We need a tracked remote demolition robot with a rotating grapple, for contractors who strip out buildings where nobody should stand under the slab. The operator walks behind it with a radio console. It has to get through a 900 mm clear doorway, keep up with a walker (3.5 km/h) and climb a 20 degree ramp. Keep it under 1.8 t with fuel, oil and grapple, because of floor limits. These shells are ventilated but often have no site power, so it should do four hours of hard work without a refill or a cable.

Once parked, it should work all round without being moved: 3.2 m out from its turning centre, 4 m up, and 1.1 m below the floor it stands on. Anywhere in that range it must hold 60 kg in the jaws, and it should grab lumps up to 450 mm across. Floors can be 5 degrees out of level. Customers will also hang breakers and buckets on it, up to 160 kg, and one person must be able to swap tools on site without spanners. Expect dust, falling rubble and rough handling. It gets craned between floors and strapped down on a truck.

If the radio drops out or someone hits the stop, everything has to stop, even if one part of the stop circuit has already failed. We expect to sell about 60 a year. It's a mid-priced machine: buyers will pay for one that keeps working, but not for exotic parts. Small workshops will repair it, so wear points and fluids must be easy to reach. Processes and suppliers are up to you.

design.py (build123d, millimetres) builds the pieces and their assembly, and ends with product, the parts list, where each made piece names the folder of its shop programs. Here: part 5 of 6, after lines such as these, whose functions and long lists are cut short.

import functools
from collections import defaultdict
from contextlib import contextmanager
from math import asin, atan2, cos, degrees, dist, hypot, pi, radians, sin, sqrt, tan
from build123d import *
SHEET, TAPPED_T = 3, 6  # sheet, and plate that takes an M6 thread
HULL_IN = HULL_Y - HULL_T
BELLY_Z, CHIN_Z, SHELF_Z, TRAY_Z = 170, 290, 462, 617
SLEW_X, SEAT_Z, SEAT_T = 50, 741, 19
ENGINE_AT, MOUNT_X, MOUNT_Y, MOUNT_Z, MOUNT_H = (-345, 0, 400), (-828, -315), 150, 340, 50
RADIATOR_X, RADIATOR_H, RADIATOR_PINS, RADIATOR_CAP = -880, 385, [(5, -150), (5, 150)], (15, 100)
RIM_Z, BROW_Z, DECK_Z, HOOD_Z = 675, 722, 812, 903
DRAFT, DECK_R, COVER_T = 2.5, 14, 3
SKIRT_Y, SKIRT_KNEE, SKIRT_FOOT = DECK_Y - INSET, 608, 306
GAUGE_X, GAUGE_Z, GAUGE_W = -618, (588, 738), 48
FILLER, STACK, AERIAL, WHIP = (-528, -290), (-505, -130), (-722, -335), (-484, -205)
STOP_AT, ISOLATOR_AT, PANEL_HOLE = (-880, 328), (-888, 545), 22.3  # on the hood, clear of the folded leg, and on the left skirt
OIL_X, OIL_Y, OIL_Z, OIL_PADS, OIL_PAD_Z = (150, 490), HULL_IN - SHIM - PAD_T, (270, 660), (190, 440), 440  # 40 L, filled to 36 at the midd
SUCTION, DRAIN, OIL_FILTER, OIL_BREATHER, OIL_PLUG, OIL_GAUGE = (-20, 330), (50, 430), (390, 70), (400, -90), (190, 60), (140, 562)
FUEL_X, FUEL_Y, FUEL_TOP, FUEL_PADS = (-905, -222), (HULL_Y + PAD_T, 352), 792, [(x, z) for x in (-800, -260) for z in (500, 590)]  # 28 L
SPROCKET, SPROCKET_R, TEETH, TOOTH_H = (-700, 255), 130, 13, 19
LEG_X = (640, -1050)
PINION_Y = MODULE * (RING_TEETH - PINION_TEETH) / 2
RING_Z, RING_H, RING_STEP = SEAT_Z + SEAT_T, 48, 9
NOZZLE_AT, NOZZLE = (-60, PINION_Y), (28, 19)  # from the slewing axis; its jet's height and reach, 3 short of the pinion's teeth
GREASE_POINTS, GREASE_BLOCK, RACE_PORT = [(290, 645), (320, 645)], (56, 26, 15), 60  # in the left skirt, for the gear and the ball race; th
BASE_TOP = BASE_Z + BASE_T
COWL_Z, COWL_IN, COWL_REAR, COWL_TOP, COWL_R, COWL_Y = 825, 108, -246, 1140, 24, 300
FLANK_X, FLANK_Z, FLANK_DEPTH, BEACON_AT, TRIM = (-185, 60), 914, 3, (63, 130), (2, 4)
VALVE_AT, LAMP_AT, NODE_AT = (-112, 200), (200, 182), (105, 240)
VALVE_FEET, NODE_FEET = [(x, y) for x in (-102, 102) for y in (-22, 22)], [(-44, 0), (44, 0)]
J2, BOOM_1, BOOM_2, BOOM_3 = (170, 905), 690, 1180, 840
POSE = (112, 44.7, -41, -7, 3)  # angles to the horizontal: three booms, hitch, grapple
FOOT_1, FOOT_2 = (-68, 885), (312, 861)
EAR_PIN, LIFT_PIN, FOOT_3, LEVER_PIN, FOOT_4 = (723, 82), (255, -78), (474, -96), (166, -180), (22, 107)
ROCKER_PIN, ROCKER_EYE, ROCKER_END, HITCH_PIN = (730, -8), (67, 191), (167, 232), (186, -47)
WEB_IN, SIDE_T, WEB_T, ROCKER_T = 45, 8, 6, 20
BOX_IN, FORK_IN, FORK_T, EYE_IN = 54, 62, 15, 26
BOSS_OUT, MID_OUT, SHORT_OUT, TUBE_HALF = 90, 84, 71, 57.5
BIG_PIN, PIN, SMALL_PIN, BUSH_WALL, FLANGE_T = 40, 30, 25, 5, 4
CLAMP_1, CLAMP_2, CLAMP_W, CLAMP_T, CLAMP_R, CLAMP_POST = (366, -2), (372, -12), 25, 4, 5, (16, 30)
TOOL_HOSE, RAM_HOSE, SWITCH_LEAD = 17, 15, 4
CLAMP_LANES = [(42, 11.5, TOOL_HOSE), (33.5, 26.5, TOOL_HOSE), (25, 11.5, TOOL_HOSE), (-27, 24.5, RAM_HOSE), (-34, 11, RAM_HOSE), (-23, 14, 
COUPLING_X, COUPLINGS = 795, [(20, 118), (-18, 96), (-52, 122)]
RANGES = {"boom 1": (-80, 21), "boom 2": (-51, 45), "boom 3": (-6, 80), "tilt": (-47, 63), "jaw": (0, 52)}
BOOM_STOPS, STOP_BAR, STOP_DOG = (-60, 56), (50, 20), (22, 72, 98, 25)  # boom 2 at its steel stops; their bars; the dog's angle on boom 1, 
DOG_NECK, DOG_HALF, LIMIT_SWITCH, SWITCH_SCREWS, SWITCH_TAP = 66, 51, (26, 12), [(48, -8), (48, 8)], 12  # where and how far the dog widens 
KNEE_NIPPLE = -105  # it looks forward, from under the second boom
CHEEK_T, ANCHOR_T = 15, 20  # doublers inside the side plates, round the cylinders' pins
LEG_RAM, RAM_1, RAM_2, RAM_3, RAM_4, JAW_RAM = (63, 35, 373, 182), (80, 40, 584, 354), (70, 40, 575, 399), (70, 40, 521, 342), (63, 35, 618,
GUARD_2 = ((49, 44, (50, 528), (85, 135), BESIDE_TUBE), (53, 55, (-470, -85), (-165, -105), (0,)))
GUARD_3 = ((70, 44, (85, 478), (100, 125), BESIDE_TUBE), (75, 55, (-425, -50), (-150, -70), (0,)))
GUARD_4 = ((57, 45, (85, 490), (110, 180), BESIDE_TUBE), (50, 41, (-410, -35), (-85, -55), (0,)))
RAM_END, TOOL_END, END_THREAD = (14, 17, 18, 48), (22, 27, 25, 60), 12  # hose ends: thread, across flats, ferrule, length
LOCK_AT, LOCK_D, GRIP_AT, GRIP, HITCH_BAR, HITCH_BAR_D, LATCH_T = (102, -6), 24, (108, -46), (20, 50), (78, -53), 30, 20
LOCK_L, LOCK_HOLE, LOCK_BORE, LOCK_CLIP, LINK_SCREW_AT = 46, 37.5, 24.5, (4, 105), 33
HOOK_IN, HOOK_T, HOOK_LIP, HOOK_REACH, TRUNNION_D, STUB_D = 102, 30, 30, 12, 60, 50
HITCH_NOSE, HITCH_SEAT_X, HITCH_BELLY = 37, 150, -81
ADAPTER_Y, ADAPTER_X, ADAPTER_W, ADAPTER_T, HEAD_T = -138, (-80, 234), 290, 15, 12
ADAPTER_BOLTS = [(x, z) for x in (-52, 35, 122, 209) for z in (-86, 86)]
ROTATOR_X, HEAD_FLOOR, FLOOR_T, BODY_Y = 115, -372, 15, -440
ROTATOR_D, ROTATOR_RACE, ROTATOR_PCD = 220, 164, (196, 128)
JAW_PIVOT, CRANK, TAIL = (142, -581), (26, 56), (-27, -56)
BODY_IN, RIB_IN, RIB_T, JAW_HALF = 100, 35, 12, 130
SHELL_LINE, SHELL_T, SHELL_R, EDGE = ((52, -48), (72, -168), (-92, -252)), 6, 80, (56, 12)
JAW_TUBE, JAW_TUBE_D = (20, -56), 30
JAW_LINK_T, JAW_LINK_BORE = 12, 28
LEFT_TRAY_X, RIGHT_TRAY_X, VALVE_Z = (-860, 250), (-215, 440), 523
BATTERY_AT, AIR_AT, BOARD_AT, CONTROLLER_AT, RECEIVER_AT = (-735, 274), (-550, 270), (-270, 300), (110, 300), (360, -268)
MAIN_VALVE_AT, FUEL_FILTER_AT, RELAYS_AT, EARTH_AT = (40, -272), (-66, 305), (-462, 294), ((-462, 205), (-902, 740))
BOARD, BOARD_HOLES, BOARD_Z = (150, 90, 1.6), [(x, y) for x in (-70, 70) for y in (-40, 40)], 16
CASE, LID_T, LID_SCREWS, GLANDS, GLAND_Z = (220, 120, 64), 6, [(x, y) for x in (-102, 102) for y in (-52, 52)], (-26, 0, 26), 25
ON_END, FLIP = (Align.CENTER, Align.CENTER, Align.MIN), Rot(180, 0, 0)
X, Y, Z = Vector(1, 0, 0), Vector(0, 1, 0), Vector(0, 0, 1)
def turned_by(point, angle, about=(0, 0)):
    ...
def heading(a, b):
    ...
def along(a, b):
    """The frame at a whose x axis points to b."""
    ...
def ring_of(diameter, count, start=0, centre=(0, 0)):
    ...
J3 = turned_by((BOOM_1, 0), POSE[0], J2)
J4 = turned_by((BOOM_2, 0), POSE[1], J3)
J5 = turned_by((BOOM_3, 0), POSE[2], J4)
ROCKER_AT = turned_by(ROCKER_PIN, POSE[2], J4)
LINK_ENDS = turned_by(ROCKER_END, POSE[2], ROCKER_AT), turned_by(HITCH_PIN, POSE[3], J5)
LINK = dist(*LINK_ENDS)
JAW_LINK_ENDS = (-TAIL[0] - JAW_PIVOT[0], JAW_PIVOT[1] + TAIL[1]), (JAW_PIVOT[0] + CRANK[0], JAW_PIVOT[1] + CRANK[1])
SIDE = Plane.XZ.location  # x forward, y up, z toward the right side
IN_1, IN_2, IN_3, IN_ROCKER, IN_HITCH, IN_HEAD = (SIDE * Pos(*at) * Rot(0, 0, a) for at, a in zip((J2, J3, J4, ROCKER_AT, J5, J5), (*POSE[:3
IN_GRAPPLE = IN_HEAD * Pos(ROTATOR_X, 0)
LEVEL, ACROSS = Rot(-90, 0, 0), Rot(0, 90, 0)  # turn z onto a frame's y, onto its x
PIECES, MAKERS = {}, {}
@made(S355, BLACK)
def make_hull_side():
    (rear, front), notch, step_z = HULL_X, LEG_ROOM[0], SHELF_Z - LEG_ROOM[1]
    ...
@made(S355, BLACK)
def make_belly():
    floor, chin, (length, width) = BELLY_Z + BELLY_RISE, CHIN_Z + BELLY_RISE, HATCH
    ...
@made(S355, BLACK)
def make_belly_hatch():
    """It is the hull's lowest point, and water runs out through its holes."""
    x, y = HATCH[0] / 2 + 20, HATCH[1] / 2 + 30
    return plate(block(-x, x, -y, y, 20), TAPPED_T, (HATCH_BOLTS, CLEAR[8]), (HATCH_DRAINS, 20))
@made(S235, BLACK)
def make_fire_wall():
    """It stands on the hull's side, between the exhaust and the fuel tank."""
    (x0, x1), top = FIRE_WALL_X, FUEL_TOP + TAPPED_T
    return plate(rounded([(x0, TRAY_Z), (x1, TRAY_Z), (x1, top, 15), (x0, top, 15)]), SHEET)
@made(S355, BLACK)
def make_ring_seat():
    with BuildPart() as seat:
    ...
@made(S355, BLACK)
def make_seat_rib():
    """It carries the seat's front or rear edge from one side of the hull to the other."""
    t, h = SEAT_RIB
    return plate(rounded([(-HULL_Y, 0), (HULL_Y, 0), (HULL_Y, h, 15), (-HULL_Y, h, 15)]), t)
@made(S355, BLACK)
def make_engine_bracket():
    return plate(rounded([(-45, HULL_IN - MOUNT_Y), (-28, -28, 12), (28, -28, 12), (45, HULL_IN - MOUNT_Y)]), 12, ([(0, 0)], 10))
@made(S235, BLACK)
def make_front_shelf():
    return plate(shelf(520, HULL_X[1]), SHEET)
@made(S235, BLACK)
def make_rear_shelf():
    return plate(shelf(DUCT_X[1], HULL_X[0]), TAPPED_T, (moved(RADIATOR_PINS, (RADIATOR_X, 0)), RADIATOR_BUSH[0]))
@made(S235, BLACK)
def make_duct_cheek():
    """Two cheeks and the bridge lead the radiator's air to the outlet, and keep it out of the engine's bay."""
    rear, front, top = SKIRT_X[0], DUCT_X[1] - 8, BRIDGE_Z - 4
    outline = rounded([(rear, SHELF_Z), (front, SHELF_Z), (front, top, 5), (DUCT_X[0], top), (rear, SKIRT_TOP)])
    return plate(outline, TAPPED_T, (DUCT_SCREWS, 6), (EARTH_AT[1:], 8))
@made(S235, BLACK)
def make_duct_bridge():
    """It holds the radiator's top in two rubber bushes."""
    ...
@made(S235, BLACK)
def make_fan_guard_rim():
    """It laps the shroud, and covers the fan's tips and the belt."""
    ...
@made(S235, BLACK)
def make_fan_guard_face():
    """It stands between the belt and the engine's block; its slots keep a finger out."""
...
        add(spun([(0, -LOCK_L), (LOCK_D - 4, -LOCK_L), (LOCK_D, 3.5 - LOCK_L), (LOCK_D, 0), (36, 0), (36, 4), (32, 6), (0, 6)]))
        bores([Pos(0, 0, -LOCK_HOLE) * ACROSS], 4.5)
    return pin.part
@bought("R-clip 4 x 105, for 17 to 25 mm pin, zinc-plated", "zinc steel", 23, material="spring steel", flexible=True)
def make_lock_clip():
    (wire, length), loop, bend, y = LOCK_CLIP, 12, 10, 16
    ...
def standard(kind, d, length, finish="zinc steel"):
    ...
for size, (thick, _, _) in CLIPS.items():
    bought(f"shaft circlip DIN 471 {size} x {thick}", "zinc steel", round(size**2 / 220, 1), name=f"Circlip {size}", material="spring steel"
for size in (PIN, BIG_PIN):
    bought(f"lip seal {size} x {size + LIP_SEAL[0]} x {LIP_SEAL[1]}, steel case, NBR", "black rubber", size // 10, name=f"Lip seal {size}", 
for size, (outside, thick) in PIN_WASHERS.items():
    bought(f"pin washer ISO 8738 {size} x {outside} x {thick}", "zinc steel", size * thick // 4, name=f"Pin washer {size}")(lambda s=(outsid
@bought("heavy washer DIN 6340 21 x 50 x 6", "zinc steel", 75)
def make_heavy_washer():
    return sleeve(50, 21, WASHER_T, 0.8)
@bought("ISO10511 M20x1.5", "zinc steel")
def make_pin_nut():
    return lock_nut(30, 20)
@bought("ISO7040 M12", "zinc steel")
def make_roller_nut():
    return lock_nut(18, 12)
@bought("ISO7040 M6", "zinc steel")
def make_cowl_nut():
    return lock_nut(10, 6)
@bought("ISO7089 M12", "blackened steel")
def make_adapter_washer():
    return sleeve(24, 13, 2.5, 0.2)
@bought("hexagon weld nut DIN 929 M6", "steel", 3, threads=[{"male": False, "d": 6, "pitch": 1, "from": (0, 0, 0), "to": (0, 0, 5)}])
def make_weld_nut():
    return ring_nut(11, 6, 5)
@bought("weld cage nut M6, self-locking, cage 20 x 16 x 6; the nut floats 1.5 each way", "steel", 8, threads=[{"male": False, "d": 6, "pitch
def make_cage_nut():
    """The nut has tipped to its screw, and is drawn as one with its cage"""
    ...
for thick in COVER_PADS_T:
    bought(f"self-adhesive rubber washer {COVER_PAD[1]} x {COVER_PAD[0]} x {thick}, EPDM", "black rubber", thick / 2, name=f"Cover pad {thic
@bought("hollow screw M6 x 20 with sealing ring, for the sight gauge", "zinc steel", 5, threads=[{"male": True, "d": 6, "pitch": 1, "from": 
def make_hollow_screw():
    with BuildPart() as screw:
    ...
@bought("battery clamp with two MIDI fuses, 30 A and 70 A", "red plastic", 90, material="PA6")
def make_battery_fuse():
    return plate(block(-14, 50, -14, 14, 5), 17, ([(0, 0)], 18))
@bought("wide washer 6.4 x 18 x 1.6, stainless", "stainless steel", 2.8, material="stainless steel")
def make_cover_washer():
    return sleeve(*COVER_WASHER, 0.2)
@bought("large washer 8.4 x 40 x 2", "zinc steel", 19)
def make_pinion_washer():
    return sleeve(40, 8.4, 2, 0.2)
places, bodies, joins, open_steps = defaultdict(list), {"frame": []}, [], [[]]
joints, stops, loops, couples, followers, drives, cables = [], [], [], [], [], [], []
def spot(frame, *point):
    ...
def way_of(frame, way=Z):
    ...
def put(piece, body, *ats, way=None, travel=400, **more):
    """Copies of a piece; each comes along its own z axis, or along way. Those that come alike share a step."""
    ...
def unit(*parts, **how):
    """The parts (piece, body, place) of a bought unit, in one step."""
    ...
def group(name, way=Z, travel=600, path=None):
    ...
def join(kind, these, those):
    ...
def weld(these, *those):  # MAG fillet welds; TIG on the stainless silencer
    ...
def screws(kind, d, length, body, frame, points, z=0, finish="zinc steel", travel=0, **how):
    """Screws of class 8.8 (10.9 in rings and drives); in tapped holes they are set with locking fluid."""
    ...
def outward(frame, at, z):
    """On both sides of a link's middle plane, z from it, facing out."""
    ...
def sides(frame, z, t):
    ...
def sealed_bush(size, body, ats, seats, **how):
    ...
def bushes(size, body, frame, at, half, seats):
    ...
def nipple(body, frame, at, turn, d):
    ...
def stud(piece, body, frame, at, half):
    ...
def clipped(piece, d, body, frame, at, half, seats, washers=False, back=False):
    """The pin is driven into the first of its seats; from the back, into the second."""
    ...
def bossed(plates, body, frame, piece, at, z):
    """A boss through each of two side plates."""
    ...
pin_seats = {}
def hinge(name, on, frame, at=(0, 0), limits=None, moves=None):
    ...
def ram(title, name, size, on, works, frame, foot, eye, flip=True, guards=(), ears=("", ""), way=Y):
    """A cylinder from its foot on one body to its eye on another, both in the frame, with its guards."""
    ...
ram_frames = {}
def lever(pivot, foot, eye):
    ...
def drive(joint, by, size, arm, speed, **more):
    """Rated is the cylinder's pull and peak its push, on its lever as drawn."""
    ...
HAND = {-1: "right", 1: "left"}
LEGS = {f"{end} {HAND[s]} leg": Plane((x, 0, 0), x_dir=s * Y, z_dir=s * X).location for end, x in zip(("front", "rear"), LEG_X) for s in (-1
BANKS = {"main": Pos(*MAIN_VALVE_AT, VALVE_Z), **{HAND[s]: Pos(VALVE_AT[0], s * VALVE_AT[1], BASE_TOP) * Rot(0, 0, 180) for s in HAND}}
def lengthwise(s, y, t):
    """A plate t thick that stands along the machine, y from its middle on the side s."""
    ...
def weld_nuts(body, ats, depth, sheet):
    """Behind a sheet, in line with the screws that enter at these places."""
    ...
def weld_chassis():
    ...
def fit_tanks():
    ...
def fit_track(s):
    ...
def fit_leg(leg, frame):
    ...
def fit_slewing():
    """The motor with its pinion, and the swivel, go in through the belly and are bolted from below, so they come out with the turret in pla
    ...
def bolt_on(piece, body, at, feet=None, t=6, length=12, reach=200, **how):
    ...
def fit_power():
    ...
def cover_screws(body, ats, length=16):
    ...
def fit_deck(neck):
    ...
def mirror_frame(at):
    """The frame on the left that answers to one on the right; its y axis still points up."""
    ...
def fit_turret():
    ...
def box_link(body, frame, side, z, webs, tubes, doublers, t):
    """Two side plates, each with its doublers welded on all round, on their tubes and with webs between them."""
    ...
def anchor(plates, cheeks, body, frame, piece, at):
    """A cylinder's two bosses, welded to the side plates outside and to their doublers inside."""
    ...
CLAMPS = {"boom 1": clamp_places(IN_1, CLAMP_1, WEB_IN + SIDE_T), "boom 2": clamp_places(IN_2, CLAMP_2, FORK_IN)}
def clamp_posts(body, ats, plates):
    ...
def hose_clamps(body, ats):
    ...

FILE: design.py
def fit_arm():
    at_1, at_2, at_3 = (functools.partial(turned_by, angle=a, about=j) for a, j in zip(POSE, (J2, J3, J4)))
    dog_at, *bars_at = stop_places()
    with group("boom 1", way_of(IN_1, X), 300):
        front, duct = put("Boom 1 front", "boom 1", IN_1), put("Grease pipe", "boom 1", IN_1, way=way_of(IN_1, Y))
        seats = [("Pivot tube", (0, 0), GREASE_TURN), ("Pivot tube", (BOOM_1, 0), KNEE_NIPPLE)]
        plates, tubes, _, (cheeks,) = box_link("boom 1", IN_1, "Boom 1 side", WEB_IN, ["Boom 1 back"], seats, ["Knee cheek"], CHEEK_T)
        weld(front, plates)
        weld(duct, front, tubes[:1])
        weld(dog := put("Stop dog", "boom 1", dog_at, way=way_of(dog_at, X)), plates, cheeks, tubes[1:])
        weld(cheeks, tubes[1:])
        edge = plates[:1]
        anchor(plates, cheeks, "boom 1", IN_1, "Short boss", EAR_PIN)
        clamp_posts("boom 1", CLAMPS["boom 1"], plates)
        for tube, x in zip(tubes, (0, BOOM_1)):
            bushes(40, "boom 1", IN_1, (x, 0), TUBE_HALF, [tube])
        nipple("boom 1", IN_1, GREASE_PATH[2], -90, 0)
        nipple("boom 1", IN_1, (BOOM_1, 0), KNEE_NIPPLE, BIG_BOSS)
        put("Limit switch", "boom 1", face := dog_at * FLIP)
        screws("ISO4762", 4, 20, "boom 1", face, SWITCH_SCREWS, LIMIT_SWITCH[1])
    stud("Boom pin", "turret", SIDE, J2, BOSS_OUT)
    by = ram("Boom cylinder", "boom", RAM_1, "turret", "boom 1", SIDE, FOOT_1, at_1(EAR_PIN), way=(0.3, -0.95, 0))
    stud("Long pin", "turret", SIDE, FOOT_1, BOSS_OUT)
    stud("Short pin", "boom 1", IN_1, EAR_PIN, SHORT_OUT)
    drive("boom 1", by, RAM_1, lever(J2, FOOT_1, at_1(EAR_PIN)), 25)

    with group("boom 2", way_of(IN_2, X), 300):
        plates, _, webs, (cheeks,) = box_link("boom 2", IN_2, "Boom 2 side", BOX_IN, ["Boom 2 top", "Boom 2 bottom"], [], ["Anchor cheek"], ANCHOR_T)
        weld(cheeks, webs[1:], put("Boom 2 belly", "boom 2", IN_2, way=way_of(IN_2, -Y)))
        weld(bars := put("Stop bar", "boom 2", *bars_at, way=way_of(IN_2, -X)), plates)
        for piece, x in (("Root fork", 0), ("Tip fork", BOOM_2)):
            forks = [put(piece, "boom 2", at, way=k * Y)[0] for at, k in zip(sides(IN_2 * Pos(x, 0), FORK_IN, FORK_T), (-1, 1))]
            joins.extend([a, b, "weld"] for a, b in zip(forks, plates))
            bossed(forks, "boom 2", IN_2, "Fork boss", (x, 0), FORK_IN)
        for at in (LIFT_PIN, FOOT_3):
            anchor(plates, cheeks, "boom 2", IN_2, "Middle boss", at)
        clamp_posts("boom 2", CLAMPS["boom 2"], plates)
        for plate_copy, s in zip(plates, (1, -1)):
            weld(put("Coupling bracket", "boom 2", IN_2 * Plane((COUPLING_X + WEB_T * (s < 0), 0, 0), x_dir=Y, z_dir=s * X).location, way=-s * Y), [plate_copy])
        weld(put("Deflector", "boom 2", IN_2 * along(*DEFLECTOR), way=way_of(IN_2, Y)), ["Boom 2 top-1"])
        weld(put("Coupling guard", "boom 2", IN_2 * Pos(0, BOX_TOP) * LEVEL), plates)
        for y, z in COUPLINGS:
            for s in (1, -1):
                put("Quick coupling", "boom 2", at := IN_2 * Pos(COUPLING_X + WEB_T, y, s * z) * ACROSS, travel=100)
                put("Bulkhead nut", "boom 2", at * FLIP * Pos(0, 0, WEB_T), travel=100)
    stud("Boom pin", "boom 2", IN_2, (0, 0), BOSS_OUT)
    by = ram("Lift cylinder", "lift", RAM_2, "turret", "boom 2", SIDE, FOOT_2, at_2(LIFT_PIN), True, GUARD_2, ("", "Lift guard ear"))
    stud("Short pin", "turret", SIDE, FOOT_2, SHORT_OUT)
    stud("Long pin", "boom 2", IN_2, LIFT_PIN, BOSS_OUT)
    drive("boom 2", by, RAM_2, lever(J3, FOOT_2, at_2(LIFT_PIN)), 25, **{"with": "boom 1"})

    with group("boom 3", way_of(IN_2, X), 400):
        seats = [("Pivot tube", (0, 0), 180), ("Pivot tube", (BOOM_3, 0), 0), ("Link tube", ROCKER_PIN, -62)]
        plates, tubes, webs, doublers = box_link("boom 3", IN_3, "Boom 3 side", WEB_IN, ["Boom 3 rib", "Boom 3 top", "Boom 3 bottom"], seats, ["Lever cheek", "Tilt cheek"], CHEEK_T)
        for at, cheeks, web in zip((LEVER_PIN, FOOT_4), doublers, webs):
            weld(cheeks, [web])
            anchor(plates, cheeks, "boom 3", IN_3, "Short boss", at)
        weld(doublers[1], tubes[:1])
        for tube, (_, at, _), size in zip(tubes, seats, (40, 40, 30)):
            bushes(size, "boom 3", IN_3, at, TUBE_HALF, [tube])
        for (_, at, turn), d in zip(seats, (BIG_BOSS, BIG_BOSS, LINK_WELL)):
            nipple("boom 3", IN_3, at, turn, d)
    stud("Boom pin", "boom 2", IN_2, (BOOM_2, 0), BOSS_OUT)
    by = ram("Reach cylinder", "reach", RAM_3, "boom 2", "boom 3", SIDE, at_2(FOOT_3), at_3(LEVER_PIN), True, GUARD_3, ("Guard ear", ""))
    stud("Long pin", "boom 2", IN_2, FOOT_3, BOSS_OUT)
    stud("Short pin", "boom 3", IN_3, LEVER_PIN, SHORT_OUT)
    drive("boom 3", by, RAM_3, lever(J4, at_2(FOOT_3), at_3(LEVER_PIN)), 35)

    with group("hitch", way_of(IN_3, X), 300):
        plates = put("Hitch side", "hitch", sides(IN_HITCH, FORK_IN, FORK_T)[1])
        bar = put("Hitch bar", "hitch", IN_HITCH * Pos(*HITCH_BAR))
        plates = put("Hitch side", "hitch", sides(IN_HITCH, FORK_IN, FORK_T)[0]) + plates
        weld(bar, plates)
        trunnions = bossed(plates, "hitch", IN_HITCH, "Trunnion", (0, 0), FORK_IN)
    clipped("Hitch pin", BIG_PIN, "hitch", IN_HITCH, (0, 0), HOOK_OUT + 1, trunnions)
    link = SIDE * along(*LINK_ENDS)
    with group("push link", X, 200):
        tubes = [put("Link tube", "push link", link * Pos(x, 0, -TUBE_HALF) * Rot(0, 0, 90))[0] for x in (0, LINK)]
        plates = [put("Link side", "push link", at, way=way_of(link, k * Z))[0] for at, k in zip(sides(link, 24, SIDE_T), (1, -1))]
        webs = [put("Link web", "push link", link * Pos(0, k * 21), way=way_of(link, k * Y))[0] for k in (1, -1)]
        weld(plates, tubes, webs)
        for tube, x in zip(tubes, (0, LINK)):
            bushes(30, "push link", link, (x, 0), TUBE_HALF, [tube])
            nipple("push link", link, (x, 0), 90, LINK_WELL)
    put("Link pin", "hitch", centre := IN_HITCH * Pos(*HITCH_PIN), travel=210)
    screws("ISO4017", 6, 30, "hitch", centre * ACROSS, [(s * (FORK_IN + FORK_T / 2), 0) for s in HAND], LINK_SCREW_AT)
    eye = turned_by(ROCKER_EYE, POSE[2], ROCKER_AT)
    by = ram("Tilt cylinder", "tilt", RAM_4, "boom 3", "rocker", SIDE, at_3(FOOT_4), eye, False, GUARD_4, ("Guard ear", ""))
    stud("Tilt pin", "boom 3", IN_3, FOOT_4, TILT_OUT)
    for k, (at, s) in enumerate(zip(sides(IN_ROCKER, FORK_IN, ROCKER_T), HAND)):
        with group(f"{HAND[s]} rocker", s * Y, 200):
            rocker = put("Rocker", "rocker", at)
            for piece, point, z in (("Rocker boss", (0, 0), FORK_IN), ("Rocker boss", ROCKER_END, FORK_IN), ("Long boss", ROCKER_EYE, EYE_IN)):
                weld(rocker, boss := put(piece, "rocker", outward(IN_ROCKER, point, z)[k]))
                pin_seats.setdefault(tuple(spot(IN_ROCKER, *point)), boss[0])
    for at in ((0, 0), ROCKER_EYE, ROCKER_END):
        stud("Long pin", "rocker", IN_ROCKER, at, BOSS_OUT)
    drive("tilt", by, RAM_4, lever(ROCKER_AT, at_3(FOOT_4), eye) * lever(J5, *LINK_ENDS) / lever(ROCKER_AT, *LINK_ENDS), 50)
    for name, on, frame in (("boom 1", "turret", IN_1), ("boom 2", "boom 1", IN_2), ("boom 3", "boom 2", IN_3)):
        hinge(name, on, frame, limits=RANGES[name])
    joints[-2]["after"] = {"boom 1": -10, "boom 3": 30}  # the lift cylinder stands on the turret, so this range moves with the first boom; the limit switch ends it, and steel stops stand behind it
    stops.extend({"joint": "boom 2", "at": at, "between": pair} for at, pair in zip(BOOM_STOPS, (bars[1:] + edge, bars[:1] + dog)))
    hinge("tilt", "boom 3", IN_HITCH, limits=RANGES["tilt"], moves="hitch")
    hinge("rocker", "boom 3", IN_ROCKER)
    hinge("push link", "rocker", IN_ROCKER, ROCKER_END)
    loops.append({"between": ["push link", "hitch"], "at": spot(IN_HITCH, *HITCH_PIN), "axis": way_of(SIDE)})


def fit_jaw(jaw, frame):
    with group(jaw, way_of(frame, X)):
        shell = put("Jaw shell", jaw, frame)
        edge = put("Jaw edge", jaw, frame * Pos(*SHELL_LINE[2]) * Rot(0, 0, heading(*SHELL_LINE[1:])) * Pos(0, EDGE[1] / 2) * Rot(90, 0, 0))
        ribs = [put("Jaw rib", jaw, at, way=way_of(frame, k * Z))[0] for at, k in zip(sides(frame, RIB_IN, RIB_T), (1, -1))]
        seats = bossed(ribs, jaw, frame, "Jaw boss", (0, 0), RIB_IN)
        strips = put("Jaw stiffener", jaw, frame * Pos(0, 0, -RIB_T / 2))
        strips += [put("Jaw stiffener", jaw, at, way=way_of(frame, k * Z))[0] for at, k in zip(sides(frame, RIB_IN, RIB_T), (1, -1))]
        tubes = put("Jaw tube", jaw, *outward(frame, JAW_TUBE, RIB_OUT))
        cheeks = [put("Jaw cheek", jaw, at, way=way_of(frame, k * Z))[0] for at, k in zip(sides(frame, JAW_HALF, 10), (1, -1))]
        weld(shell, edge, ribs, strips, cheeks)
        for tube, rib, cheek, seat, at in zip(tubes, ribs, cheeks, seats, outward(frame, (0, 0), RIB_IN)):
            weld([tube], [rib, cheek])
            sealed_bush(30, jaw, [at * FLIP], [seat], path=[way_of(at, -31 * Z), way_of(frame, -150 * X)])
            nipple(jaw, at * Pos(0, 0, JAW_BOSS_HALF), (0, 0), 0, JAW_BOSS)
        bushes(30, jaw, frame, (0, 0), JAW_BOSS_OUT, seats)
    hinge(jaw, "grapple", frame, limits=RANGES["jaw"] if jaw == "front jaw" else None)
    return ribs

def fit_jaws():
    """One cylinder works between the jaws' cranks; two diagonal links keep them in step."""
    front, rear = IN_GRAPPLE * Pos(*JAW_PIVOT), IN_GRAPPLE * Rot(0, 180, 0) * Pos(*JAW_PIVOT)
    tail, crank = JAW_LINK_ENDS
    ribs = fit_jaw("front jaw", front)
    by = ram("Jaw cylinder", "jaw", JAW_RAM, "rear jaw", "front jaw", IN_GRAPPLE, (-crank[0], crank[1]), crank, way=-Y)
    for at, s in zip(sides(IN_GRAPPLE * along(tail, crank), RIB_OUT + 0.5, JAW_LINK_T), HAND):
        with group(link := f"{HAND[s]} jaw link", way_of(IN_GRAPPLE, Y), 400):
            bar = put("Jaw link", link, at)
            join("press", put("Link bush", link, at, at * Pos(dist(tail, crank), 0), travel=20), bar)
        hinge(link, "front jaw", IN_GRAPPLE, crank)
        loops.append({"between": [link, "rear jaw"], "at": spot(IN_GRAPPLE, *tail), "axis": way_of(SIDE)})
    clipped("Jaw link pin", SMALL_PIN, "front jaw", front, CRANK, JAW_LINK_OUT, ribs)
    ribs = fit_jaw("rear jaw", rear)
    clipped("Crank pin", SMALL_PIN, "rear jaw", rear, CRANK, RIB_OUT, ribs)
    clipped("Jaw link pin", SMALL_PIN, "rear jaw", rear, TAIL, JAW_LINK_OUT, ribs)
    drive("front jaw", by, JAW_RAM, CRANK[1] * 2, 35)


def fit_grapple():
    up = way_of(IN_GRAPPLE, Y)
    level = lambda y: IN_GRAPPLE * Pos(0, y) * LEVEL
    with group("grapple", path=[way_of(IN_HITCH, move) for move in ((-23, 0), (-13, -10), (-7, -16), (0, -400))]):  # the hooks go round the trunnions
        floor = put("Head floor", "hitch", level(HEAD_FLOOR - FLOOR_T))
        plates = put("Head side", "hitch", *sides(IN_HEAD, HEAD_IN, HEAD_T), way=up)
        bar = put("Head bar", "hitch", IN_HEAD * Pos(*HEAD_BAR, -HEAD_IN), way=up)
        weld(plates, floor, bar, put("Head strip", "hitch", IN_HEAD * along(*HEAD_FRONT) * LEVEL), put("Head top", "hitch", IN_HITCH * Pos(0, HEAD_TOP) * LEVEL))
        put(standard("ISO7380", 6, 12), "hitch", *[face for at in HEAD_SCREWS for face in outward(IN_HEAD, at, HEAD_IN + HEAD_T)], travel=20)
        down = [-v for v in up]
        unit(("Outer rotator ring", "hitch", level(BODY_Y)), ("Inner rotator ring", "grapple", level(BODY_Y)), way=down)
        screws("ISO4762", 10, 50, "hitch", level(BODY_Y) * FLIP, ring_of(ROTATOR_PCD[0], 8, 22.5), 36 - ROTATOR_H)
        put("Grease nipple", "hitch", level(BODY_Y) * Pos(*ROTATOR_PORT) * LEVEL, travel=15)
        motor = unit(("Rotator motor", "hitch", level(HEAD_FLOOR)), ("Rotator shaft", "grapple", level(HEAD_FLOOR)), way=up)
        screws("ISO4762", 10, 25, "hitch", level(HEAD_FLOOR), MOTOR_EARS, 12)
        put("Tool hose end", "hitch", *[level(HEAD_FLOOR) * Plane(mouth, x_dir=Z, z_dir=-X).location for _, mouth, *_ in MANIFOLD_TAPS], travel=20)
        with group("grapple body", down):
            top = put("Body top", "grapple", level(BODY_Y - FACED_T))
            plates = put("Body side", "grapple", *sides(IN_GRAPPLE, BODY_IN, HEAD_T), way=down)
            weld(plates, top)
            joins.extend([a, b, "weld"] for a, b in zip(put("Body lip", "grapple", *[IN_GRAPPLE * Pos(0, 0, k * (BODY_IN + LIP_W / 2)) for k in (1, -1)], way=down), plates))
            for at in mirrored([JAW_PIVOT]):
                bossed(plates, "grapple", IN_GRAPPLE, "Body boss", at, BODY_IN)
        screws("ISO4762", 10, 30, "grapple", level(BODY_Y) * FLIP, ring_of(ROTATOR_PCD[1], 8, 22.5), FACED_T)
        with group("jaws", down):
            fit_jaws()
        for at in mirrored([JAW_PIVOT]):
            stud("Jaw pin", "grapple", IN_GRAPPLE, at, JAW_OUT)
        with group("adapter", way_of(IN_HITCH, Y)):
            base = put("Adapter plate", "hitch", face := IN_HITCH * Pos(0, ADAPTER_Y - ADAPTER_T) * LEVEL)
            hooks = put("Hook plate", "hitch", *sides(IN_HITCH, HOOK_IN, HOOK_T), way=way_of(IN_HITCH, Y))
            weld(hooks, base)
            weld(put("Hitch seat", "hitch", IN_HITCH * Pos(HITCH_SEAT_X, 0) * ACROSS, way=way_of(IN_HITCH, Y)), base, hooks)
            for hook, s in zip(hooks, (1, -1)):
                weld(put("Hook gusset", "hitch", *[IN_HITCH * Plane((x + 5 * s, ADAPTER_Y, s * HOOK_OUT), x_dir=s * Z, z_dir=-s * X).location for x in (-28, 172)], way=-s * Y), base, [hook])
        put("Adapter washer", "hitch", *[face * Pos(*at, ADAPTER_T) for at in ADAPTER_BOLTS], travel=20)
        screws("ISO4017", 12, 30, "hitch", face, ADAPTER_BOLTS, ADAPTER_T + 2.5, "blackened steel")
    lean = heading(LOCK_AT, HITCH_BAR) + degrees(asin((HITCH_BAR_D + LOCK_CLIP[0]) / 2 / dist(LOCK_AT, HITCH_BAR)))  # the loop's weight lays each clip's leg against the bar, so it stays upright
    lock, face = IN_HITCH * Pos(*LOCK_AT) * Rot(0, 0, lean), FORK_IN + FORK_T + LATCH_T
    for k, (at, s) in enumerate(zip(sides(IN_HITCH, FORK_IN + FORK_T, LATCH_T), HAND)):
        with group(f"{HAND[s]} latch", path=[[42 * v for v in way_of(IN_HITCH, -X)], [0, s * 200, 0]]):
            stub, grip = (outward(IN_HITCH, point, face)[k] for point in (HITCH_PIN, GRIP_AT))
            weld(put("Latch", "hitch", at), put("Latch stub", "hitch", stub), put("Latch grip", "hitch", grip))
        pin = put("Lock pin", "hitch", outward(lock, (0, 0), face)[k], travel=LOCK_L + 40)
        join("snap", put("Lock clip", "hitch", lock * Pos(0, 0, s * (LOCK_HOLE - face)), way=way_of(lock, -X), travel=80), pin)
    hinge("rotator", "hitch", level(BODY_Y), moves="grapple")
    drives.append({"joint": "rotator", "by": motor, "rated": 400, "peak": 510, "speed": 120, "brake": True})


def close_turret(fixings):
    bolt_on("Turret module", "turret", Pos(*NODE_AT, BASE_TOP), NODE_FEET, length=16)
    for s in HAND:
        bolt_on("Valve bank", "turret", BANKS[HAND[s]], VALVE_FEET, 8, 20)
        put("Work lamp", "turret", lamp := Pos(LAMP_AT[0], s * LAMP_AT[1], BASE_TOP))
        screws("ISO4762", 8, 20, "turret", lamp, [(-32, 0)], 6)
        x, y, z = tab_place().position
        with group(f"{HAND[s]} cowl tab", travel=200):
            tab = put("Cowl tab", "turret", foot := Pos(x, -s * y, z) * Rot(0, 0, -s * tab_place().orientation.Z))
            weld_nuts("turret", fixings[s][2:], COVER_T + COWL_GAP + SHEET, tab)
        screws("ISO4762", 6, 12, "turret", foot, [(TAB_FOOT, 0)], SHEET, travel=200)
        with group(f"{HAND[s]} cowl", s * Y, 400):
            shell = put(f"{HAND[s].capitalize()} cowl", "turret", Pos())
            join("glue", put("Cowl trim", "turret", lengthwise(s, COWL_IN - TRIM[1], TRIM[1]), way=-s * Y), shell)
            cover_screws("turret", [top := beacon_screw() if s < 0 else mirror_frame(beacon_screw())])
            put("Cowl nut", "turret", top * FLIP * Pos(0, 0, COVER_T), travel=20)
        cover_screws("turret", fixings[s])


def lay_out():
    weld_chassis()
    neck = fit_tanks()
    for s in HAND:
        fit_track(s)
    for leg, frame in LEGS.items():
        fit_leg(leg, frame)
    fit_slewing()
    fit_power()
    fixings = fit_turret()
    fit_arm()
    for body, ats in CLAMPS.items():
        hose_clamps(body, ats)
    close_turret(fixings)
    fit_deck(neck)
    fit_grapple()
    lay_lines()


# ---------------------------------------------------------------- hoses and cables

def lead(d, stops, finish="black rubber"):
    cables.append({"d": d, "finish": finish, "through": [[body, [round(v, 1) for v in at], [round(v, 3) + 0.0 for v in way.normalized()]] for body, at, way in stops]})


def on_bodies(items):
    """Points lie on the frame, or on the body that was last named."""
    body, found = "frame", []
    for item in items:
        if isinstance(item, str):
            body = item
        else:
            found.append((body, Vector(*item)))
    return zip(*found)


def route(d, *items, widest=5, **look):
    """A line that is laid from corner to corner, with the widest bends that fit, in diameters."""
    on, at = on_bodies(items)
    legs = [b - a for a, b in zip(at, at[1:])]
    turn = [0, *[tan(radians(a.get_angle(b)) / 2) + 1e-6 for a, b in zip(legs, legs[1:])], 0]
    stops = [(on[0], at[0], legs[0])]
    for k in range(1, len(legs)):
        run = turn[k] * min(widest * d, legs[k - 1].length / (turn[k - 1] + turn[k]), legs[k].length / (turn[k] + turn[k + 1]))
        for point, way in ((at[k] - legs[k - 1].normalized() * run, legs[k - 1]), (at[k] + legs[k].normalized() * run, legs[k])):
            stops += [(on[k], point, way)] if min((point - stops[-1][1]).length, (point - at[-1]).length) > d / 2 else []
    lead(d, stops + [(on[-1], at[-1], legs[-1])], **look)


def hang(d, first, *items, last, **look):
    """A line that hangs in a curve through its points, from one direction to another."""
    on, at = on_bodies(items)
    ways = [Vector(*first), *[(b - a).normalized() + (c - b).normalized() for a, b, c in zip(at, at[1:], at[2:])], Vector(*last)]
    lead(d, zip(on, at, ways), **look)


def from_valve(bank, x, row, z, apart=18, height=VALVE_H):
    """A port of a bank and the corner above it; row 0 is the nearer to the machine's middle."""
    port = sorted((spot(BANKS[bank], x, y, height) for y in (-apart, apart)), key=lambda p: abs(p[1]))[row]
    return port, (*port[:2], z)


def to_ram(name, size, k, run):
    """The corner before a cylinder's port, and the port or its hose end."""
    x, y, z = ram_port(size, k)
    return f"{name} barrel", spot(ram_frames[name], x - run, y, z), spot(ram_frames[name], x - RAM_END[3] * bool(port_taps(size)), y, z)


ROW_Z, BELLY_LANE, WINDOW_LANE = (672, 696), 203, 415


PRESSURE_HOSE, RETURN_HOSE, BRANCH_HOSE = 21, 28, 24  # outside diameters of DN 12, DN 19 and DN 16: the pump's 54 L/min run at 7 m/s, and return at 3.2


def lay_lower_hoses():
    x, _, z = ENGINE_AT
    (rear, front), (mid_x, mid_y) = MAIN_SECTIONS.values(), MID_PORTS
    inlet = lambda end, row, height: from_valve("main", end * mid_x, row, height, mid_y, MID_H)
    sensing = lambda end, height: from_valve("main", end * MID_SENSE, 0, height, 0, MID_H)
    route(40, (OIL_X[0] - 45, *SUCTION), (30, *SUCTION), (x + 280, 0, z - 20), (x + 205, 0, z - 20))  # suction
    port, top = inlet(-1, 0, 667)
    route(PRESSURE_HOSE, port, top, (top[0], -110, top[2]), (-30, 0, z + 35), (x + 200, 0, z + 35))  # pressure
    port, top = sensing(-1, 660)
    route(8, port, top, (6, -225, 660), (6, -150, 660), (6, -150, 600), (-55, -150, 600), (-55, -40, 600), (x + 120, 0, 600), (x + 120, 0, z + 105))  # load sensing
    (y, hot, _), (_, cool, _) = RADIATOR_PORTS[2:]
    face, inlet_z = RADIATOR_X + 60, OIL_Z[1] + FILTER_INLET[1]
    port, top = inlet(-1, 1, 695)
    route(RETURN_HOSE, port, top, (top[0], 30, top[2]), (-130, 30, inlet_z), (-235, 30, inlet_z), (-330, y, 770), (-430, y, 780), (-560, y, hot), (face, y, hot))  # return, to the cooler
    route(RETURN_HOSE, (face, y, cool), (-560, y, cool), (-400, y, 738), (-305, 70, inlet_z), (-305, -100, inlet_z), (190, -100, inlet_z), (190, OIL_FILTER[1], inlet_z), (OIL_FILTER[0] - FILTER_INLET[0], OIL_FILTER[1], inlet_z))
    for (port, top), d in ((inlet(1, 0, 667), PRESSURE_HOSE), (inlet(1, 1, 695), RETURN_HOSE)):
        route(d, port, top, (top[0], -60, top[2]))  # to the swivel
    route(8, *sensing(1, 664), (74, -225, 664), (74, -150, 664), (60, -100, 680), (60, -60, 680))
    for row, height in enumerate(ROW_Z):
        port, top = from_valve("main", front[0], row, height)
        route(12, port, top, (top[0], PINION_Y - 24, height))  # slewing
        for s, section in ((-1, rear[3]), (1, rear[0])):
            port, top = from_valve("main", section, row, height)
            drop, low = s * 142 + (22 * row if s < 0 else 22 * row - 22), SPROCKET[1] + (17 - 34 * row)
            across = [(top[0], -150, height), (top[0], -60, height - 40), (top[0], drop, height - 40)] if s > 0 else [(top[0], drop, height)]
            route(15, port, top, *across, (top[0], drop, low), (-400, s * 142, low), (SPROCKET[0] + 42, s * 142, low))  # travel
        for s in HAND:
            lane = s * (54 - 24 * row)
            port, top = from_valve("main", rear[2 if s < 0 else 1], row, height)
            drop = -110 + 24 * row
            way = {"rear": [port, top, (top[0], drop, height), (top[0], drop, BELLY_LANE), (-400, lane, BELLY_LANE), (-850, lane, BELLY_LANE), (-945, lane, 295), (-945, lane, WINDOW_LANE)]}
            port, top = from_valve("main", front[2 if s < 0 else 1], row, height)
            over = (-150 if s < 0 else -45) + 20 * row
            way["front"] = [port, top, (top[0], over, height), (300, over, height + 20), (OIL_X[1] + 18, over, height + 20), (OIL_X[1] + 18, lane, WINDOW_LANE)]
            for (end, corners), leg_x in zip(way.items(), LEG_X[::-1]):
                x = leg_x + (26 * row - 13) * (1 if leg_x > 0 else -1)
                ends = min((to_ram(f"{end} {HAND[s]} leg", LEG_RAM, k, 130) for k in (1, -1)), key=lambda e: abs(e[2][0] - x))
                route(12, *corners, (x, lane, WINDOW_LANE), (x, s * 135, WINDOW_LANE), *ends)
    x = ENGINE_AT[0]
    route(18, (x + 115, 42, DRAIN[1]), (x + 115, 110, DRAIN[1]), (-90, 110, DRAIN[1]), (20, *DRAIN), (OIL_X[0] - 45, *DRAIN))  # the pump's case drain
    low, side, port = SPROCKET[1], HULL_IN - 7.5, SPROCKET[0] + 42
    start, top = from_valve("main", front[3], 0, 708)
    to_motor = lambda s: [(-400, s * side, low), (-560, s * 152, low), (port, s * 152, low)]
    route(8, start, top, (top[0], -130, top[2]), (108, -130, top[2]), (108, -130, 400), (108, -side, low), *to_motor(-1))  # travel speed
    route(8, (-200, 4 - side, low), (-200, side, low), *to_motor(1))  # from a tee in it
    for s in HAND:
        route(8, (port, s * 134, low), (x + 85, s * 134, low), (x + 85, s * 85, 300), (x + 85, s * 85, z - 20), (x + 85, s * 42, z - 20))  # the travel motors' case drains
    for (y, z, _), end in zip(RADIATOR_PORTS, (-750, -760)):
        route(36, (face, y, z), (end, y, z))  # coolant
    backs = [(x, SKIRT_Y - SHEET - GREASE_BLOCK[2], z) for x, z in GREASE_POINTS]
    nozzle, mouth = Vector(SLEW_X + NOZZLE_AT[0], NOZZLE_AT[1], SEAT_Z - 11), Vector(SLEW_X, 0, RING_Z) + Vector(RACE_MOUTH)
    route(6, backs[0], (backs[0][0], 215, backs[0][2]), (215, 215, 665), (200, 172, 665), (nozzle.X, 172, 665), (nozzle.X, nozzle.Y, 690), nozzle, finish="black plastic")  # grease for the slewing gear
    route(6, backs[1], (backs[1][0], 300, backs[1][2]), (290, 260, 700), mouth + Vector(*turned_by((50, 0), RACE_PORT)), mouth, finish="black plastic")  # and for the ball race
    route(46, (AIR_AT[0], AIR_AT[1] - 70, TRAY_Z + 86), (AIR_AT[0], 170, TRAY_Z + 86))  # air
    (x, y), top = FUEL_FILTER_AT, TRAY_Z + 107
    feed, back = [(SENDER[0] + k, SENDER[1], FUEL_TOP + 24) for k in (10, -10)]
    route(10, feed, (*feed[:2], 862), (-770, 185, 862), (-480, 185, 862), (-380, 215, 780), (-190, y - 12, top), (x - 24, y - 12, top))  # fuel
    route(10, (x, y - 24, top), (x, 228, top), (-300, 215, top), (-380, 170, 640), (-480, 150, 592), (-545, 150, 592))
    route(10, (-695, 145, 570), (-750, 145, 570), (-750, 130, 840), (-800, 100, 878), (*back[:2], 878), back)


# The bundle on each side of the arm, as (across, out) of each hose and of the limit switch's lead: round the first boom's foot, and in the bow at the knee
FOOT_LANES = [(19, 0), (9, 16), (0, 0), (-10, 16), (-19, 0), (-20, 13)]
KNEE_LANES = [(30, 0), (14, 30), (4, 10), (-20, 68), (-32, 50)]
KNEE_BOW = ((530, -70), (210, -56), 210)  # its corners on the first and second boom, and how far it stands out: each hose has 20 or more to spare with the arm straight on its stop


def through_clamp(body, s, k, before=45, after=45):
    """A corner, the liner's two faces, and a corner."""
    at, (across, out, _) = CLAMPS[body][s > 0], CLAMP_LANES[k]
    return [body, *[spot(at, across, out, -s * x) for x in (-before, -CLAMP_W / 2 - 2, CLAMP_W / 2 + 2, after)]]


def round_the_foot(s, k):
    """From under the cowl, in a loop that the first boom draws out as it leans forward, and up through its clamp."""
    across, out = FOOT_LANES[k]
    return [(70, s * (100 + out), 990 + across), (245 - across, s * (78 + out), 958 + across), (212 - across, s * (72 + out), 1092 - across / 2), *through_clamp("boom 1", s, k, 60)]


def bundle(s, k):
    """From the turret's bank through both clamps."""
    section, row = [(2, 0), (2, 1), (1, 0), (0, 1), (0, 0)][k]
    (across, out), (first, second, bow) = KNEE_LANES[k], KNEE_BOW
    return ["turret", *from_valve(HAND[s], SECTIONS[section], row, 985 + 20 * section), *round_the_foot(s, k),
            spot(IN_1, first[0], first[1] + across, -s * (bow + out)), "boom 2", spot(IN_2, second[0], second[1] + across, -s * (bow + out)), *through_clamp("boom 2", s, k)]


# Hoses that hang from the couplings to the rotator, as x, y, z; the cords of their dust caps
LOOPS = [(-1, 0, [(734, -132, 2332), (845, -134, 2256), (885, -134, 2120), (837, -130, 1936), (754, -130, 1733), (713, -125, 1582), (750, -115, 1430), (868, -100, 1370), (1010, -70, 1388), (1105, -38, 1448)], MANIFOLD_PORTS[1]),
         (-1, 1, [(754, -108, 2256), (834, -108, 2201), (869, -108, 2068), (825, -106, 1902), (746, -102, 1716), (730, -98, 1563), (795, -88, 1438), (915, -72, 1385), (1020, -52, 1412), (1105, -32, 1495)], MANIFOLD_PORTS[3]),
         (1, 0, [(734, 132, 2332), (835, 134, 2270), (866, 134, 2137), (839, 130, 1970), (739, 130, 1778), (697, 130, 1600), (739, 125, 1458), (860, 110, 1396), (1010, 70, 1410), (1105, 38, 1456)], MANIFOLD_PORTS[0]),
         (1, 1, [(754, 108, 2256), (826, 108, 2205), (852, 108, 2090), (820, 106, 1940), (748, 104, 1770), (716, 102, 1610), (765, 95, 1480), (885, 76, 1432), (1020, 48, 1478), (1115, 26, 1532)], MANIFOLD_PORTS[2])]
CAPS = [("boom 2", (585, -152, 2085), (620, -156, 1960)), ("boom 2", (650, -152, 2150), (689, -156, 2062)), ("boom 2", (560, -152, 2110), (503, -156, 2036)), ("hitch", (1085, -64, 1405), (1020, -90, 1262))]


def lay_upper_hoses():
    forward = way_of(IN_2, X)
    for s in HAND:
        for y, x, d in ((-18, -15, TOOL_HOSE), (18, 13, BRANCH_HOSE)):  # pressure and return, from the swivel
            end = spot(BANKS[HAND[s]], -VALVE_END, -s * y, 55)
            route(d, "turret", (SLEW_X + x, s * SPINDLE_HEAD[1], BASE_TOP + 22), (SLEW_X + x, s * 95, BASE_TOP + 22), (SLEW_X + x + 25, *end[1:]), end)
        end = spot(BANKS[HAND[s]], -VALVE_END, 0, 22)
        route(8, "turret", (SLEW_X + SPINDLE_HEAD[0], s * 10, BASE_TOP + 11), (102, s * 10, BASE_TOP + 11), (102, s * 95, BASE_TOP + 11), (86, s * 130, end[2]), (86, *end[1:]), end)  # load sensing
        for k, (y, z) in zip((0, 1, 2), COUPLINGS):
            route(TOOL_HOSE, *bundle(s, k), *[spot(IN_2, x, y, -s * z) for x in (620, COUPLING_X + WEB_T + COUPLING_ENDS[0])], widest=12)
    for row, k in enumerate((1, -1)):
        # Both pairs dip to their cylinder's foot, where it swings least, and run up its barrel: each hose has 80 or more to spare at full reach
        port, top = from_valve("right", SECTIONS[3], row, 995 + 30 * row)
        x, y = (-222, -98) if row == 0 else (-165, -110)
        route(RAM_HOSE, "turret", port, top, (x, y, top[2]), (x, y, 870 + 20 * row), *to_ram("boom", RAM_1, k, 390 - 25 * row))
        port, top = from_valve("left", SECTIONS[3], row, 1055 + 20 * row)
        rise = [spot(ram_frames["lift"], *at) for at in ((50 + 16 * row, 36 - 16 * row, 62), (273 - 45 * row, -27 - 17 * row, 75 - 15 * row))]  # beside the guard, and in between it and the boom
        route(RAM_HOSE, "turret", port, top, (60, 150 + 20 * row, 1060 + 20 * row), (202 + 17 * row, 124, 1040 + 18 * row), (202 + 17 * row, 124, 903 + 17 * row), "lift barrel", *rise, *to_ram("lift", RAM_2, k, 83 + 22 * row))
        route(RAM_HOSE, *bundle(1, 3 + row), spot(IN_2, 520, -42 - 8 * row, -100 + 20 * row), spot(IN_2, 660 - 25 * row, -74, -95 + 15 * row), *to_ram("reach", RAM_3, k, 95 + 15 * row), widest=12)
        out = 92 - 18 * row
        loop = [spot(IN_2, 520, -42 - 8 * row, out + 4), spot(IN_2, 800, -92, 100 - 18 * row), spot(IN_2, 905, -70, 104 - 18 * row), spot(IN_2, 890, -305, 106 - 18 * row)]
        route(RAM_HOSE, *bundle(-1, 3 + row), *loop, "boom 3", spot(IN_3, 290, -170, out + 2), spot(IN_3, 215 - 8 * row, 95 - 8 * row, out + 4), *to_ram("tilt", RAM_4, k, 86 + 4 * row), widest=12)
        port = spot(IN_GRAPPLE, 0, BODY_Y - 30, 17.5 * k)  # the jaws, from the rotator's swivel
        corners = [spot(IN_GRAPPLE, x, BODY_Y - y, z * k) for x, y, z in ((0, 30, 72), (-150, 32, 72), (-222 - 14 * row, 56, 72))]
        route(11, "grapple", port, *corners, *to_ram("jaw", JAW_RAM, k, 94 + 14 * row))
    for s, k, points, (y, z) in LOOPS:
        start = spot(IN_2, COUPLING_X + WEB_T + COUPLING_ENDS[1], COUPLINGS[k][0], -s * COUPLINGS[k][1])
        hang(21, forward, "boom 2", start, *points[:6], "hitch", *points[6:], spot(IN_GRAPPLE, MANIFOLD_X - TOOL_END[3], HEAD_FLOOR + y, z), last=way_of(IN_GRAPPLE, X))
    for body, knot, cap in CAPS:
        hang(3, (0, -0.2, -1), body, knot, cap, last=-Z, finish="red plastic")
        put("Dust cap", body, Pos(*cap), way=-Y)


def socket(at, z, x):
    """A socket on top of a sealed box."""
    return at[0] + x, at[1], z

# Supply: 12 V from the battery (44 Ah) and the alternator (40 A). The keyed isolator in the minus lead switches off everything; beyond it the hull is the return, with a strap to the engine.
# The starter takes 250 A on its own lead. Fuses on the terminal feed the stop board (30 A) and the relay box (70 A).
# Relay box, its coils (0.2 A) on controller outputs: starter solenoid (35 A pulling in, 10 A holding), glow plugs (27 A), horn (3 A); each has its own fuse.
# Rails of the stop board, each with a 15 A fuse, under the 16 A of the slip rings and the 23 A of a plug's pin: LOGIC (6 A) for controller, receiver, turret module and lamps (4.5 A);
# VALVES (14 A at most), behind two relays in series, for the coils' drivers, the speed actuator and the engine's stop solenoid.
# Each relay's coil is fed by a controller output of its own, through one contact of the stop button and one of the receiver: without them the spools centre, the brakes close and the engine stops.
# The controller reads the rail behind each relay. Before a start it closes them in turn, and refuses if one has welded or a channel is bridged; after a stop it feeds them only on the console's reset.
# Controller outputs (PWM, 2 A; 22 of 24): the main bank for tracks, legs, slewing and the travel speed (16 coils); both stop channels; the relay box's three coils; the speed actuator.
# The actuator is sprung to idle, where the engine starts and stops; the console chooses the working speed, and the controller holds it by the engine's speed signal.
# Turret module outputs, fed through the slip rings: right bank for jaws, breaker, tilt and first boom; left bank for rotator, the breaker's return, reach and lift (PWM, 2 A); each lamp (2.25 A) on a 4 A output.
# Turret module input: the knee's limit switch. When it opens, or its lead breaks, the two moves that straighten the knee (lift out, first boom forward) ramp to rest before the stop dog.
# Controller inputs: both relay rails, slewing encoder (in the swivel), engine speed, oil pressure and coolant temperature (engine plug), fuel level, oil level and temperature, filter switch.
def lay_cables():
    top = TRAY_Z + TAPPED_T
    plus, minus = [(BATTERY_AT[0] + x, BATTERY_AT[1] - 55, top + 175) for x in (75, -75)]
    starter, red = (ENGINE_AT[0] - 100, STARTER_Y, 525), {"finish": "red rubber"}
    above = lambda at, z: (*at[:2], z)
    route(11, plus, above(plus, 845), (-420, 40, 825), (-385, STARTER_Y, 700), (-385, STARTER_Y, 525), starter, **red)
    studs = [[spot(on_chamfer(*ISOLATOR_AT), x, y, z - SHEET - run) for run in (35, 0)] for x, y, z in ISOLATOR_STUDS]
    earth, (x, z) = (*EARTH_AT[0], top + 5), EARTH_AT[1]
    route(11, minus, above(minus, 840), above(studs[1][0], 840), *studs[1])
    route(11, *studs[0][::-1], (x, 238, 640), (x, 238, z), (x, HULL_IN + TAPPED_T + 5, z))
    route(11, earth, above(earth, 665), (-430, 150, 665), (-430, 150, 520), (-430, 105, 520))  # the engine's strap
    route(6, (-655, -130, 590), (-600, -130, 590), (-520, STARTER_Y, 590), (-520, STARTER_Y, 547), **red)  # alternator
    (x, y), z = BOARD_AT, top + GLAND_Z
    gland = lambda end, k, plug: [(x + end * (CASE[0] / 2 + 36), y + GLANDS[k], z), (x + end * (CASE[0] / 2 - 12), y + GLANDS[k], z), (x + end * (BOARD[0] / 2 - 7), y + plug, z)]
    fuses, relays = [(plus[0] + 38, plus[1] + k, plus[2]) for k in (-7, 7)], socket(RELAYS_AT, top + 76, 0)
    route(6, fuses[0], above(fuses[0], 825), (-590, 192, 830), (-440, 200, 800), above(gland(-1, 0, 0)[0], 740), *gland(-1, 0, -22), widest=3, **red)
    route(6, earth, above(earth, 690), (-425, 232, 715), above(gland(-1, 1, 0)[0], 715), *gland(-1, 1, -10), widest=3)
    route(6, (*STOP_AT, HOOD_Z - 47), (*STOP_AT, 825), (-620, 345, 825), (-440, 345, 790), above(gland(-1, 2, 0)[0], 740), *gland(-1, 2, 18), widest=3)  # with a plug, and slack to lift the hood
    route(8, fuses[1], above(fuses[1], 845), (-590, 200, 845), (-470, 212, 830), above(relays, 745), relays, **red)
    route(8, relays, above(relays, 735), (-440, 200, 735), (-425, 160, 712), (-405, 100, 712), (-425, 60, 710))  # glow plugs
    route(6, relays, above(relays, 725), (-420, 190, 725), (-405, 0, 725), (-400, -100, 640), (-400, STARTER_Y + 12, 535), (starter[0], STARTER_Y + 12, 535))  # starter solenoid
    plugs = [socket(CONTROLLER_AT, top + 58, x) for x in (-55, -18, 18, 55)]
    route(9, *gland(1, 0, -18)[::-1], (-112, 245, 665), (-20, 245, 700), above(plugs[0], 735), plugs[0], **red)
    route(6, *gland(1, 1, 34)[::-1], (-122, y, 760), above(plugs[1], 765), plugs[1], widest=3)  # the stop channels' feeds, and the rail between the relays
    route(6, plugs[1], above(plugs[1], 772), (-130, 330, 772), above(relays, 755), relays)  # the relay box's coils
    radio = [socket(RECEIVER_AT, VALVE_Z + 66, x) for x in (-22, 22)]
    route(6, *gland(1, 2, 18)[::-1], (-112, 358, 680), (-60, 358, 785), (310, 300, 785), above(radio[0], 775), radio[0])
    route(6, plugs[3], above(plugs[3], 765), (325, 250, 765), (radio[0][0] + 8, -200, 765), (radio[0][0] + 8, radio[0][1], 700), (radio[0][0] + 8, *radio[0][1:]))  # CAN
    for s, plug, lane in ((-1, plugs[1], -63), (1, plugs[2], 144)):
        end = lane, MAIN_VALVE_AT[1] + 52, VALVE_Z + 70
        route(9, plug, above(plug, 722), (plug[0], 235, 712), (lane, 215 - 8 * s, 690 + 10 * s), (lane, 150, 661), above(end, 661), end)
    route(9, plugs[2], above(plugs[2], 722), (110, 225, 700), (122, 165, 640), (122, 150, 470), (SLEW_X, 0, 470), (SLEW_X, 0, SEAT_Z - 190))  # slip rings and encoder
    route(9, plugs[0], above(plugs[0], 722), (-10, 235, 700), (-120, 165, 690), (-400, 140, 600), (-420, 135, 560), (-475, 135, 560))  # engine
    actuator = spot(Pos(*ENGINE_AT) * ON_GOVERNOR, -26, 0, GOVERNOR_L - 12)
    route(5, plugs[0], above(plugs[0], 732), (-10, 243, 708), (-120, 174, 698), (-400, 174, 600), (-470, 174, actuator[2]), (actuator[0], 174, actuator[2]), actuator)  # speed actuator
    route(4, plugs[3], above(plugs[3], 745), (300, 260, 745), (*OIL_FILTER, 785), (*OIL_FILTER, OIL_Z[1] + FILTER_INLET[1] + 24))
    route(4, plugs[3], above(plugs[3], 755), (310, 200, 755), (*OIL_BREATHER, 755), (*OIL_BREATHER, OIL_Z[1] + 52))
    route(4, relays, above(relays, 765), (-130, 350, 795), (250, 340, 795), (310, 230, 735), (538, 90, 680), (538, 70, 597), (538, 36, 597))  # horn
    route(4, plugs[1], above(plugs[1], 780), (-370, 230, 785), (-480, 190, 885), (SENDER[0] + 40, SENDER[1], 885), (SENDER[0] + 45, SENDER[1], FUEL_TOP + 22), (SENDER[0] + 20, SENDER[1], FUEL_TOP + 22))
    lie = HOOD_Z + 4
    for k, start in enumerate((((AERIAL[0] + 22, AERIAL[1], lie), (-530, -350, lie)), ((WHIP[0], WHIP[1] - 14, lie), (-474, -300, lie)))):
        route(3, *start, (-495 + 3 * k, -382, lie), (GAUGE_X + 14 + 3 * k, -388, 760), (GAUGE_X + 4 + 3 * k, -390, 728), (GAUGE_X + 4 + 3 * k, -364, 728 - 3 * k), (0, -364, 730 - 3 * k), above(radio[1], 730), radio[1])
    node = [socket(NODE_AT, BASE_TOP + 52, x) for x in (-18, 18)]
    low = BASE_TOP + 26
    route(9, "turret", (SLEW_X + 27, 0, low), (104, 0, low), (104, 130, low), (110, 170, 935), above(node[1], 935), node[1])
    knee = lambda turn: spot(IN_1, *turned_by((48, 0), turn, (BOOM_1, 0)), -24)
    edge = [spot(IN_1, x, y, -z) for x, y, z in ((440, -68, 62), (455, -68, 40), (485, -42, 40), (630, -42, 40), (660, -46, 24))]
    route(SWITCH_LEAD, "turret", node[1], above(node[1], 965), (60, 190, 965), *round_the_foot(1, 5), *edge, knee(-75), knee(-40), knee(-10), *[spot(stop_places()[0] * FLIP, 48, -y, 6) for y in (26, LIMIT_SWITCH[0] / 2)])
    for s in HAND:
        end, lamp = spot(BANKS[HAND[s]], INLET - 4, -s * 52, 70), (LAMP_AT[0] - 18, s * (LAMP_AT[1] + 26), BASE_TOP + 110)
        across = [(92, 160, 935), (92, 110, low + 6), (92, -130, low + 6)] if s < 0 else []
        route(7, "turret", node[0], above(node[0], 950), *across, (40, s * 250, 945), above(end, 945), end)
        route(4, "turret", node[1], above(node[1], lamp[2]), *[(x - 8, y, z) for x, y, z in across], (150, *lamp[1:]), lamp)


def lay_lines():
    lay_lower_hoses()
    lay_upper_hoses()
    lay_cables()


if __name__ == "__main__":
    lay_out()

    shape = {name: MAKERS[name]() for name in places}
    assembly = Compound(children=[
        *[at * shape["Belly"] for at in places["Belly"]],  # Belly
        *[at * shape["Hull side"] for at in places["Hull side"]],  # Hull side
        *[at * shape["Engine bracket"] for at in places["Engine bracket"]],  # Engine bracket
        *[at * shape["Drive ring"] for at in places["Drive ring"]],  # Drive ring
        *[at * shape["Cross member"] for at in places["Cross member"]],  # Cross member
        *[at * shape["Inner track wall"] for at in places["Inner track wall"]],  # Inner track wall
        *[at * shape["Yoke rail"] for at in places["Yoke rail"]],  # Yoke rail
        *[at * shape["Spring bulkhead"] for at in places["Spring bulkhead"]],  # Spring bulkhead
        *[at * shape["Outer track wall"] for at in places["Outer track wall"]],  # Outer track wall
        *[at * shape["Track frame top"] for at in places["Track frame top"]],  # Track frame top
        *[at * shape["Bracket web"] for at in places["Bracket web"]],  # Bracket web
        *[at * shape["Bracket plate"] for at in places["Bracket plate"]],  # Bracket plate
        *[at * shape["Bracket tube"] for at in places["Bracket tube"]],  # Bracket tube
        *[at * shape["Bracket boss"] for at in places["Bracket boss"]],  # Bracket boss
        *[at * shape["Front shelf"] for at in places["Front shelf"]],  # Front shelf
        *[at * shape["Rear shelf"] for at in places["Rear shelf"]],  # Rear shelf
        *[at * shape["Ring seat"] for at in places["Ring seat"]],  # Ring seat
        *[at * shape["Seat rib"] for at in places["Seat rib"]],  # Seat rib
        *[at * shape["Deck rest"] for at in places["Deck rest"]],  # Deck rest
        *[at * shape["Right skirt"] for at in places["Right skirt"]],  # Right skirt
        *[at * shape["Left skirt"] for at in places["Left skirt"]],  # Left skirt
        *[at * shape["Front panel"] for at in places["Front panel"]],  # Front panel
        *[at * shape["Rear panel"] for at in places["Rear panel"]],  # Rear panel
        *[at * shape["Weld nut"] for at in places["Weld nut"]],  # Weld nut
        *[at * shape["Right tray"] for at in places["Right tray"]],  # Right tray
        *[at * shape["Deck stay"] for at in places["Deck stay"]],  # Deck stay
        *[at * shape["Cage nut"] for at in places["Cage nut"]],  # Cage nut
        *[at * shape["Cover pad 3"] for at in places["Cover pad 3"]],  # Cover pad 3
        *[at * shape["Cover pad 2"] for at in places["Cover pad 2"]],  # Cover pad 2
        *[at * shape["Left tray"] for at in places["Left tray"]],  # Left tray
        *[at * shape["Grease block"] for at in places["Grease block"]],  # Grease block
        *[at * shape["Fire wall"] for at in places["Fire wall"]],  # Fire wall
        *[at * shape["Duct cheek"] for at in places["Duct cheek"]],  # Duct cheek
        *[at * shape["Window grommet"] for at in places["Window grommet"]],  # Window grommet
        *[at * shape["Oil tank shell"] for at in places["Oil tank shell"]],  # Oil tank shell
        *[at * shape["Suction pipe"] for at in places["Suction pipe"]],  # Suction pipe
        *[at * shape["Drain pipe"] for at in places["Drain pipe"]],  # Drain pipe
        *[at * shape["Oil tank front"] for at in places["Oil tank front"]],  # Oil tank front
        *[at * shape["Oil tank side"] for at in places["Oil tank side"]],  # Oil tank side
        *[at * shape["Oil tank lid"] for at in places["Oil tank lid"]],  # Oil tank lid
        *[at * shape["Tank pad"] for at in places["Tank pad"]],  # Tank pad
        *[at * shape["Drain boss"] for at in places["Drain boss"]],  # Drain boss
        *[at * shape["Plug ring"] for at in places["Plug ring"]],  # Plug ring
        *[at * shape["Drain plug"] for at in places["Drain plug"]],  # Drain plug
        *[at * shape["Level gauge"] for at in places["Level gauge"]],  # Level gauge
        *[at * shape["Hollow screw"] for at in places["Hollow screw"]],  # Hollow screw
        *[at * shape["Tank shim"] for at in places["Tank shim"]],  # Tank shim
        *[at * shape["Bolt M10x25"] for at in places["Bolt M10x25"]],  # Bolt M10x25
        *[at * shape["Return filter"] for at in places["Return filter"]],  # Return filter
        *[at * shape["Cap screw M6x12"] for at in places["Cap screw M6x12"]],  # Cap screw M6x12
        *[at * shape["Oil breather"] for at in places["Oil breather"]],  # Oil breather
        *[at * shape["Tank rest"] for at in places["Tank rest"]],  # Tank rest
        *[at * shape["Fuel tank shell"] for at in places["Fuel tank shell"]],  # Fuel tank shell
        *[at * shape["Fuel tank wall"] for at in places["Fuel tank wall"]],  # Fuel tank wall
        *[at * shape["Fuel tank end"] for at in places["Fuel tank end"]],  # Fuel tank end
        *[at * shape["Fuel tank lid"] for at in places["Fuel tank lid"]],  # Fuel tank lid
        *[at * shape["Filler neck"] for at in places["Filler neck"]],  # Filler neck
        *[at * shape["Fuel sender"] for at in places["Fuel sender"]],  # Fuel sender
        *[at * shape["Travel motor"] for at in places["Travel motor"]],  # Travel motor
        *[at * shape["Travel hub"] for at in places["Travel hub"]],  # Travel hub
        *[at * shape["Bolt M10x70"] for at in places["Bolt M10x70"]],  # Bolt M10x70
        *[at * shape["Sprocket"] for at in places["Sprocket"]],  # Sprocket
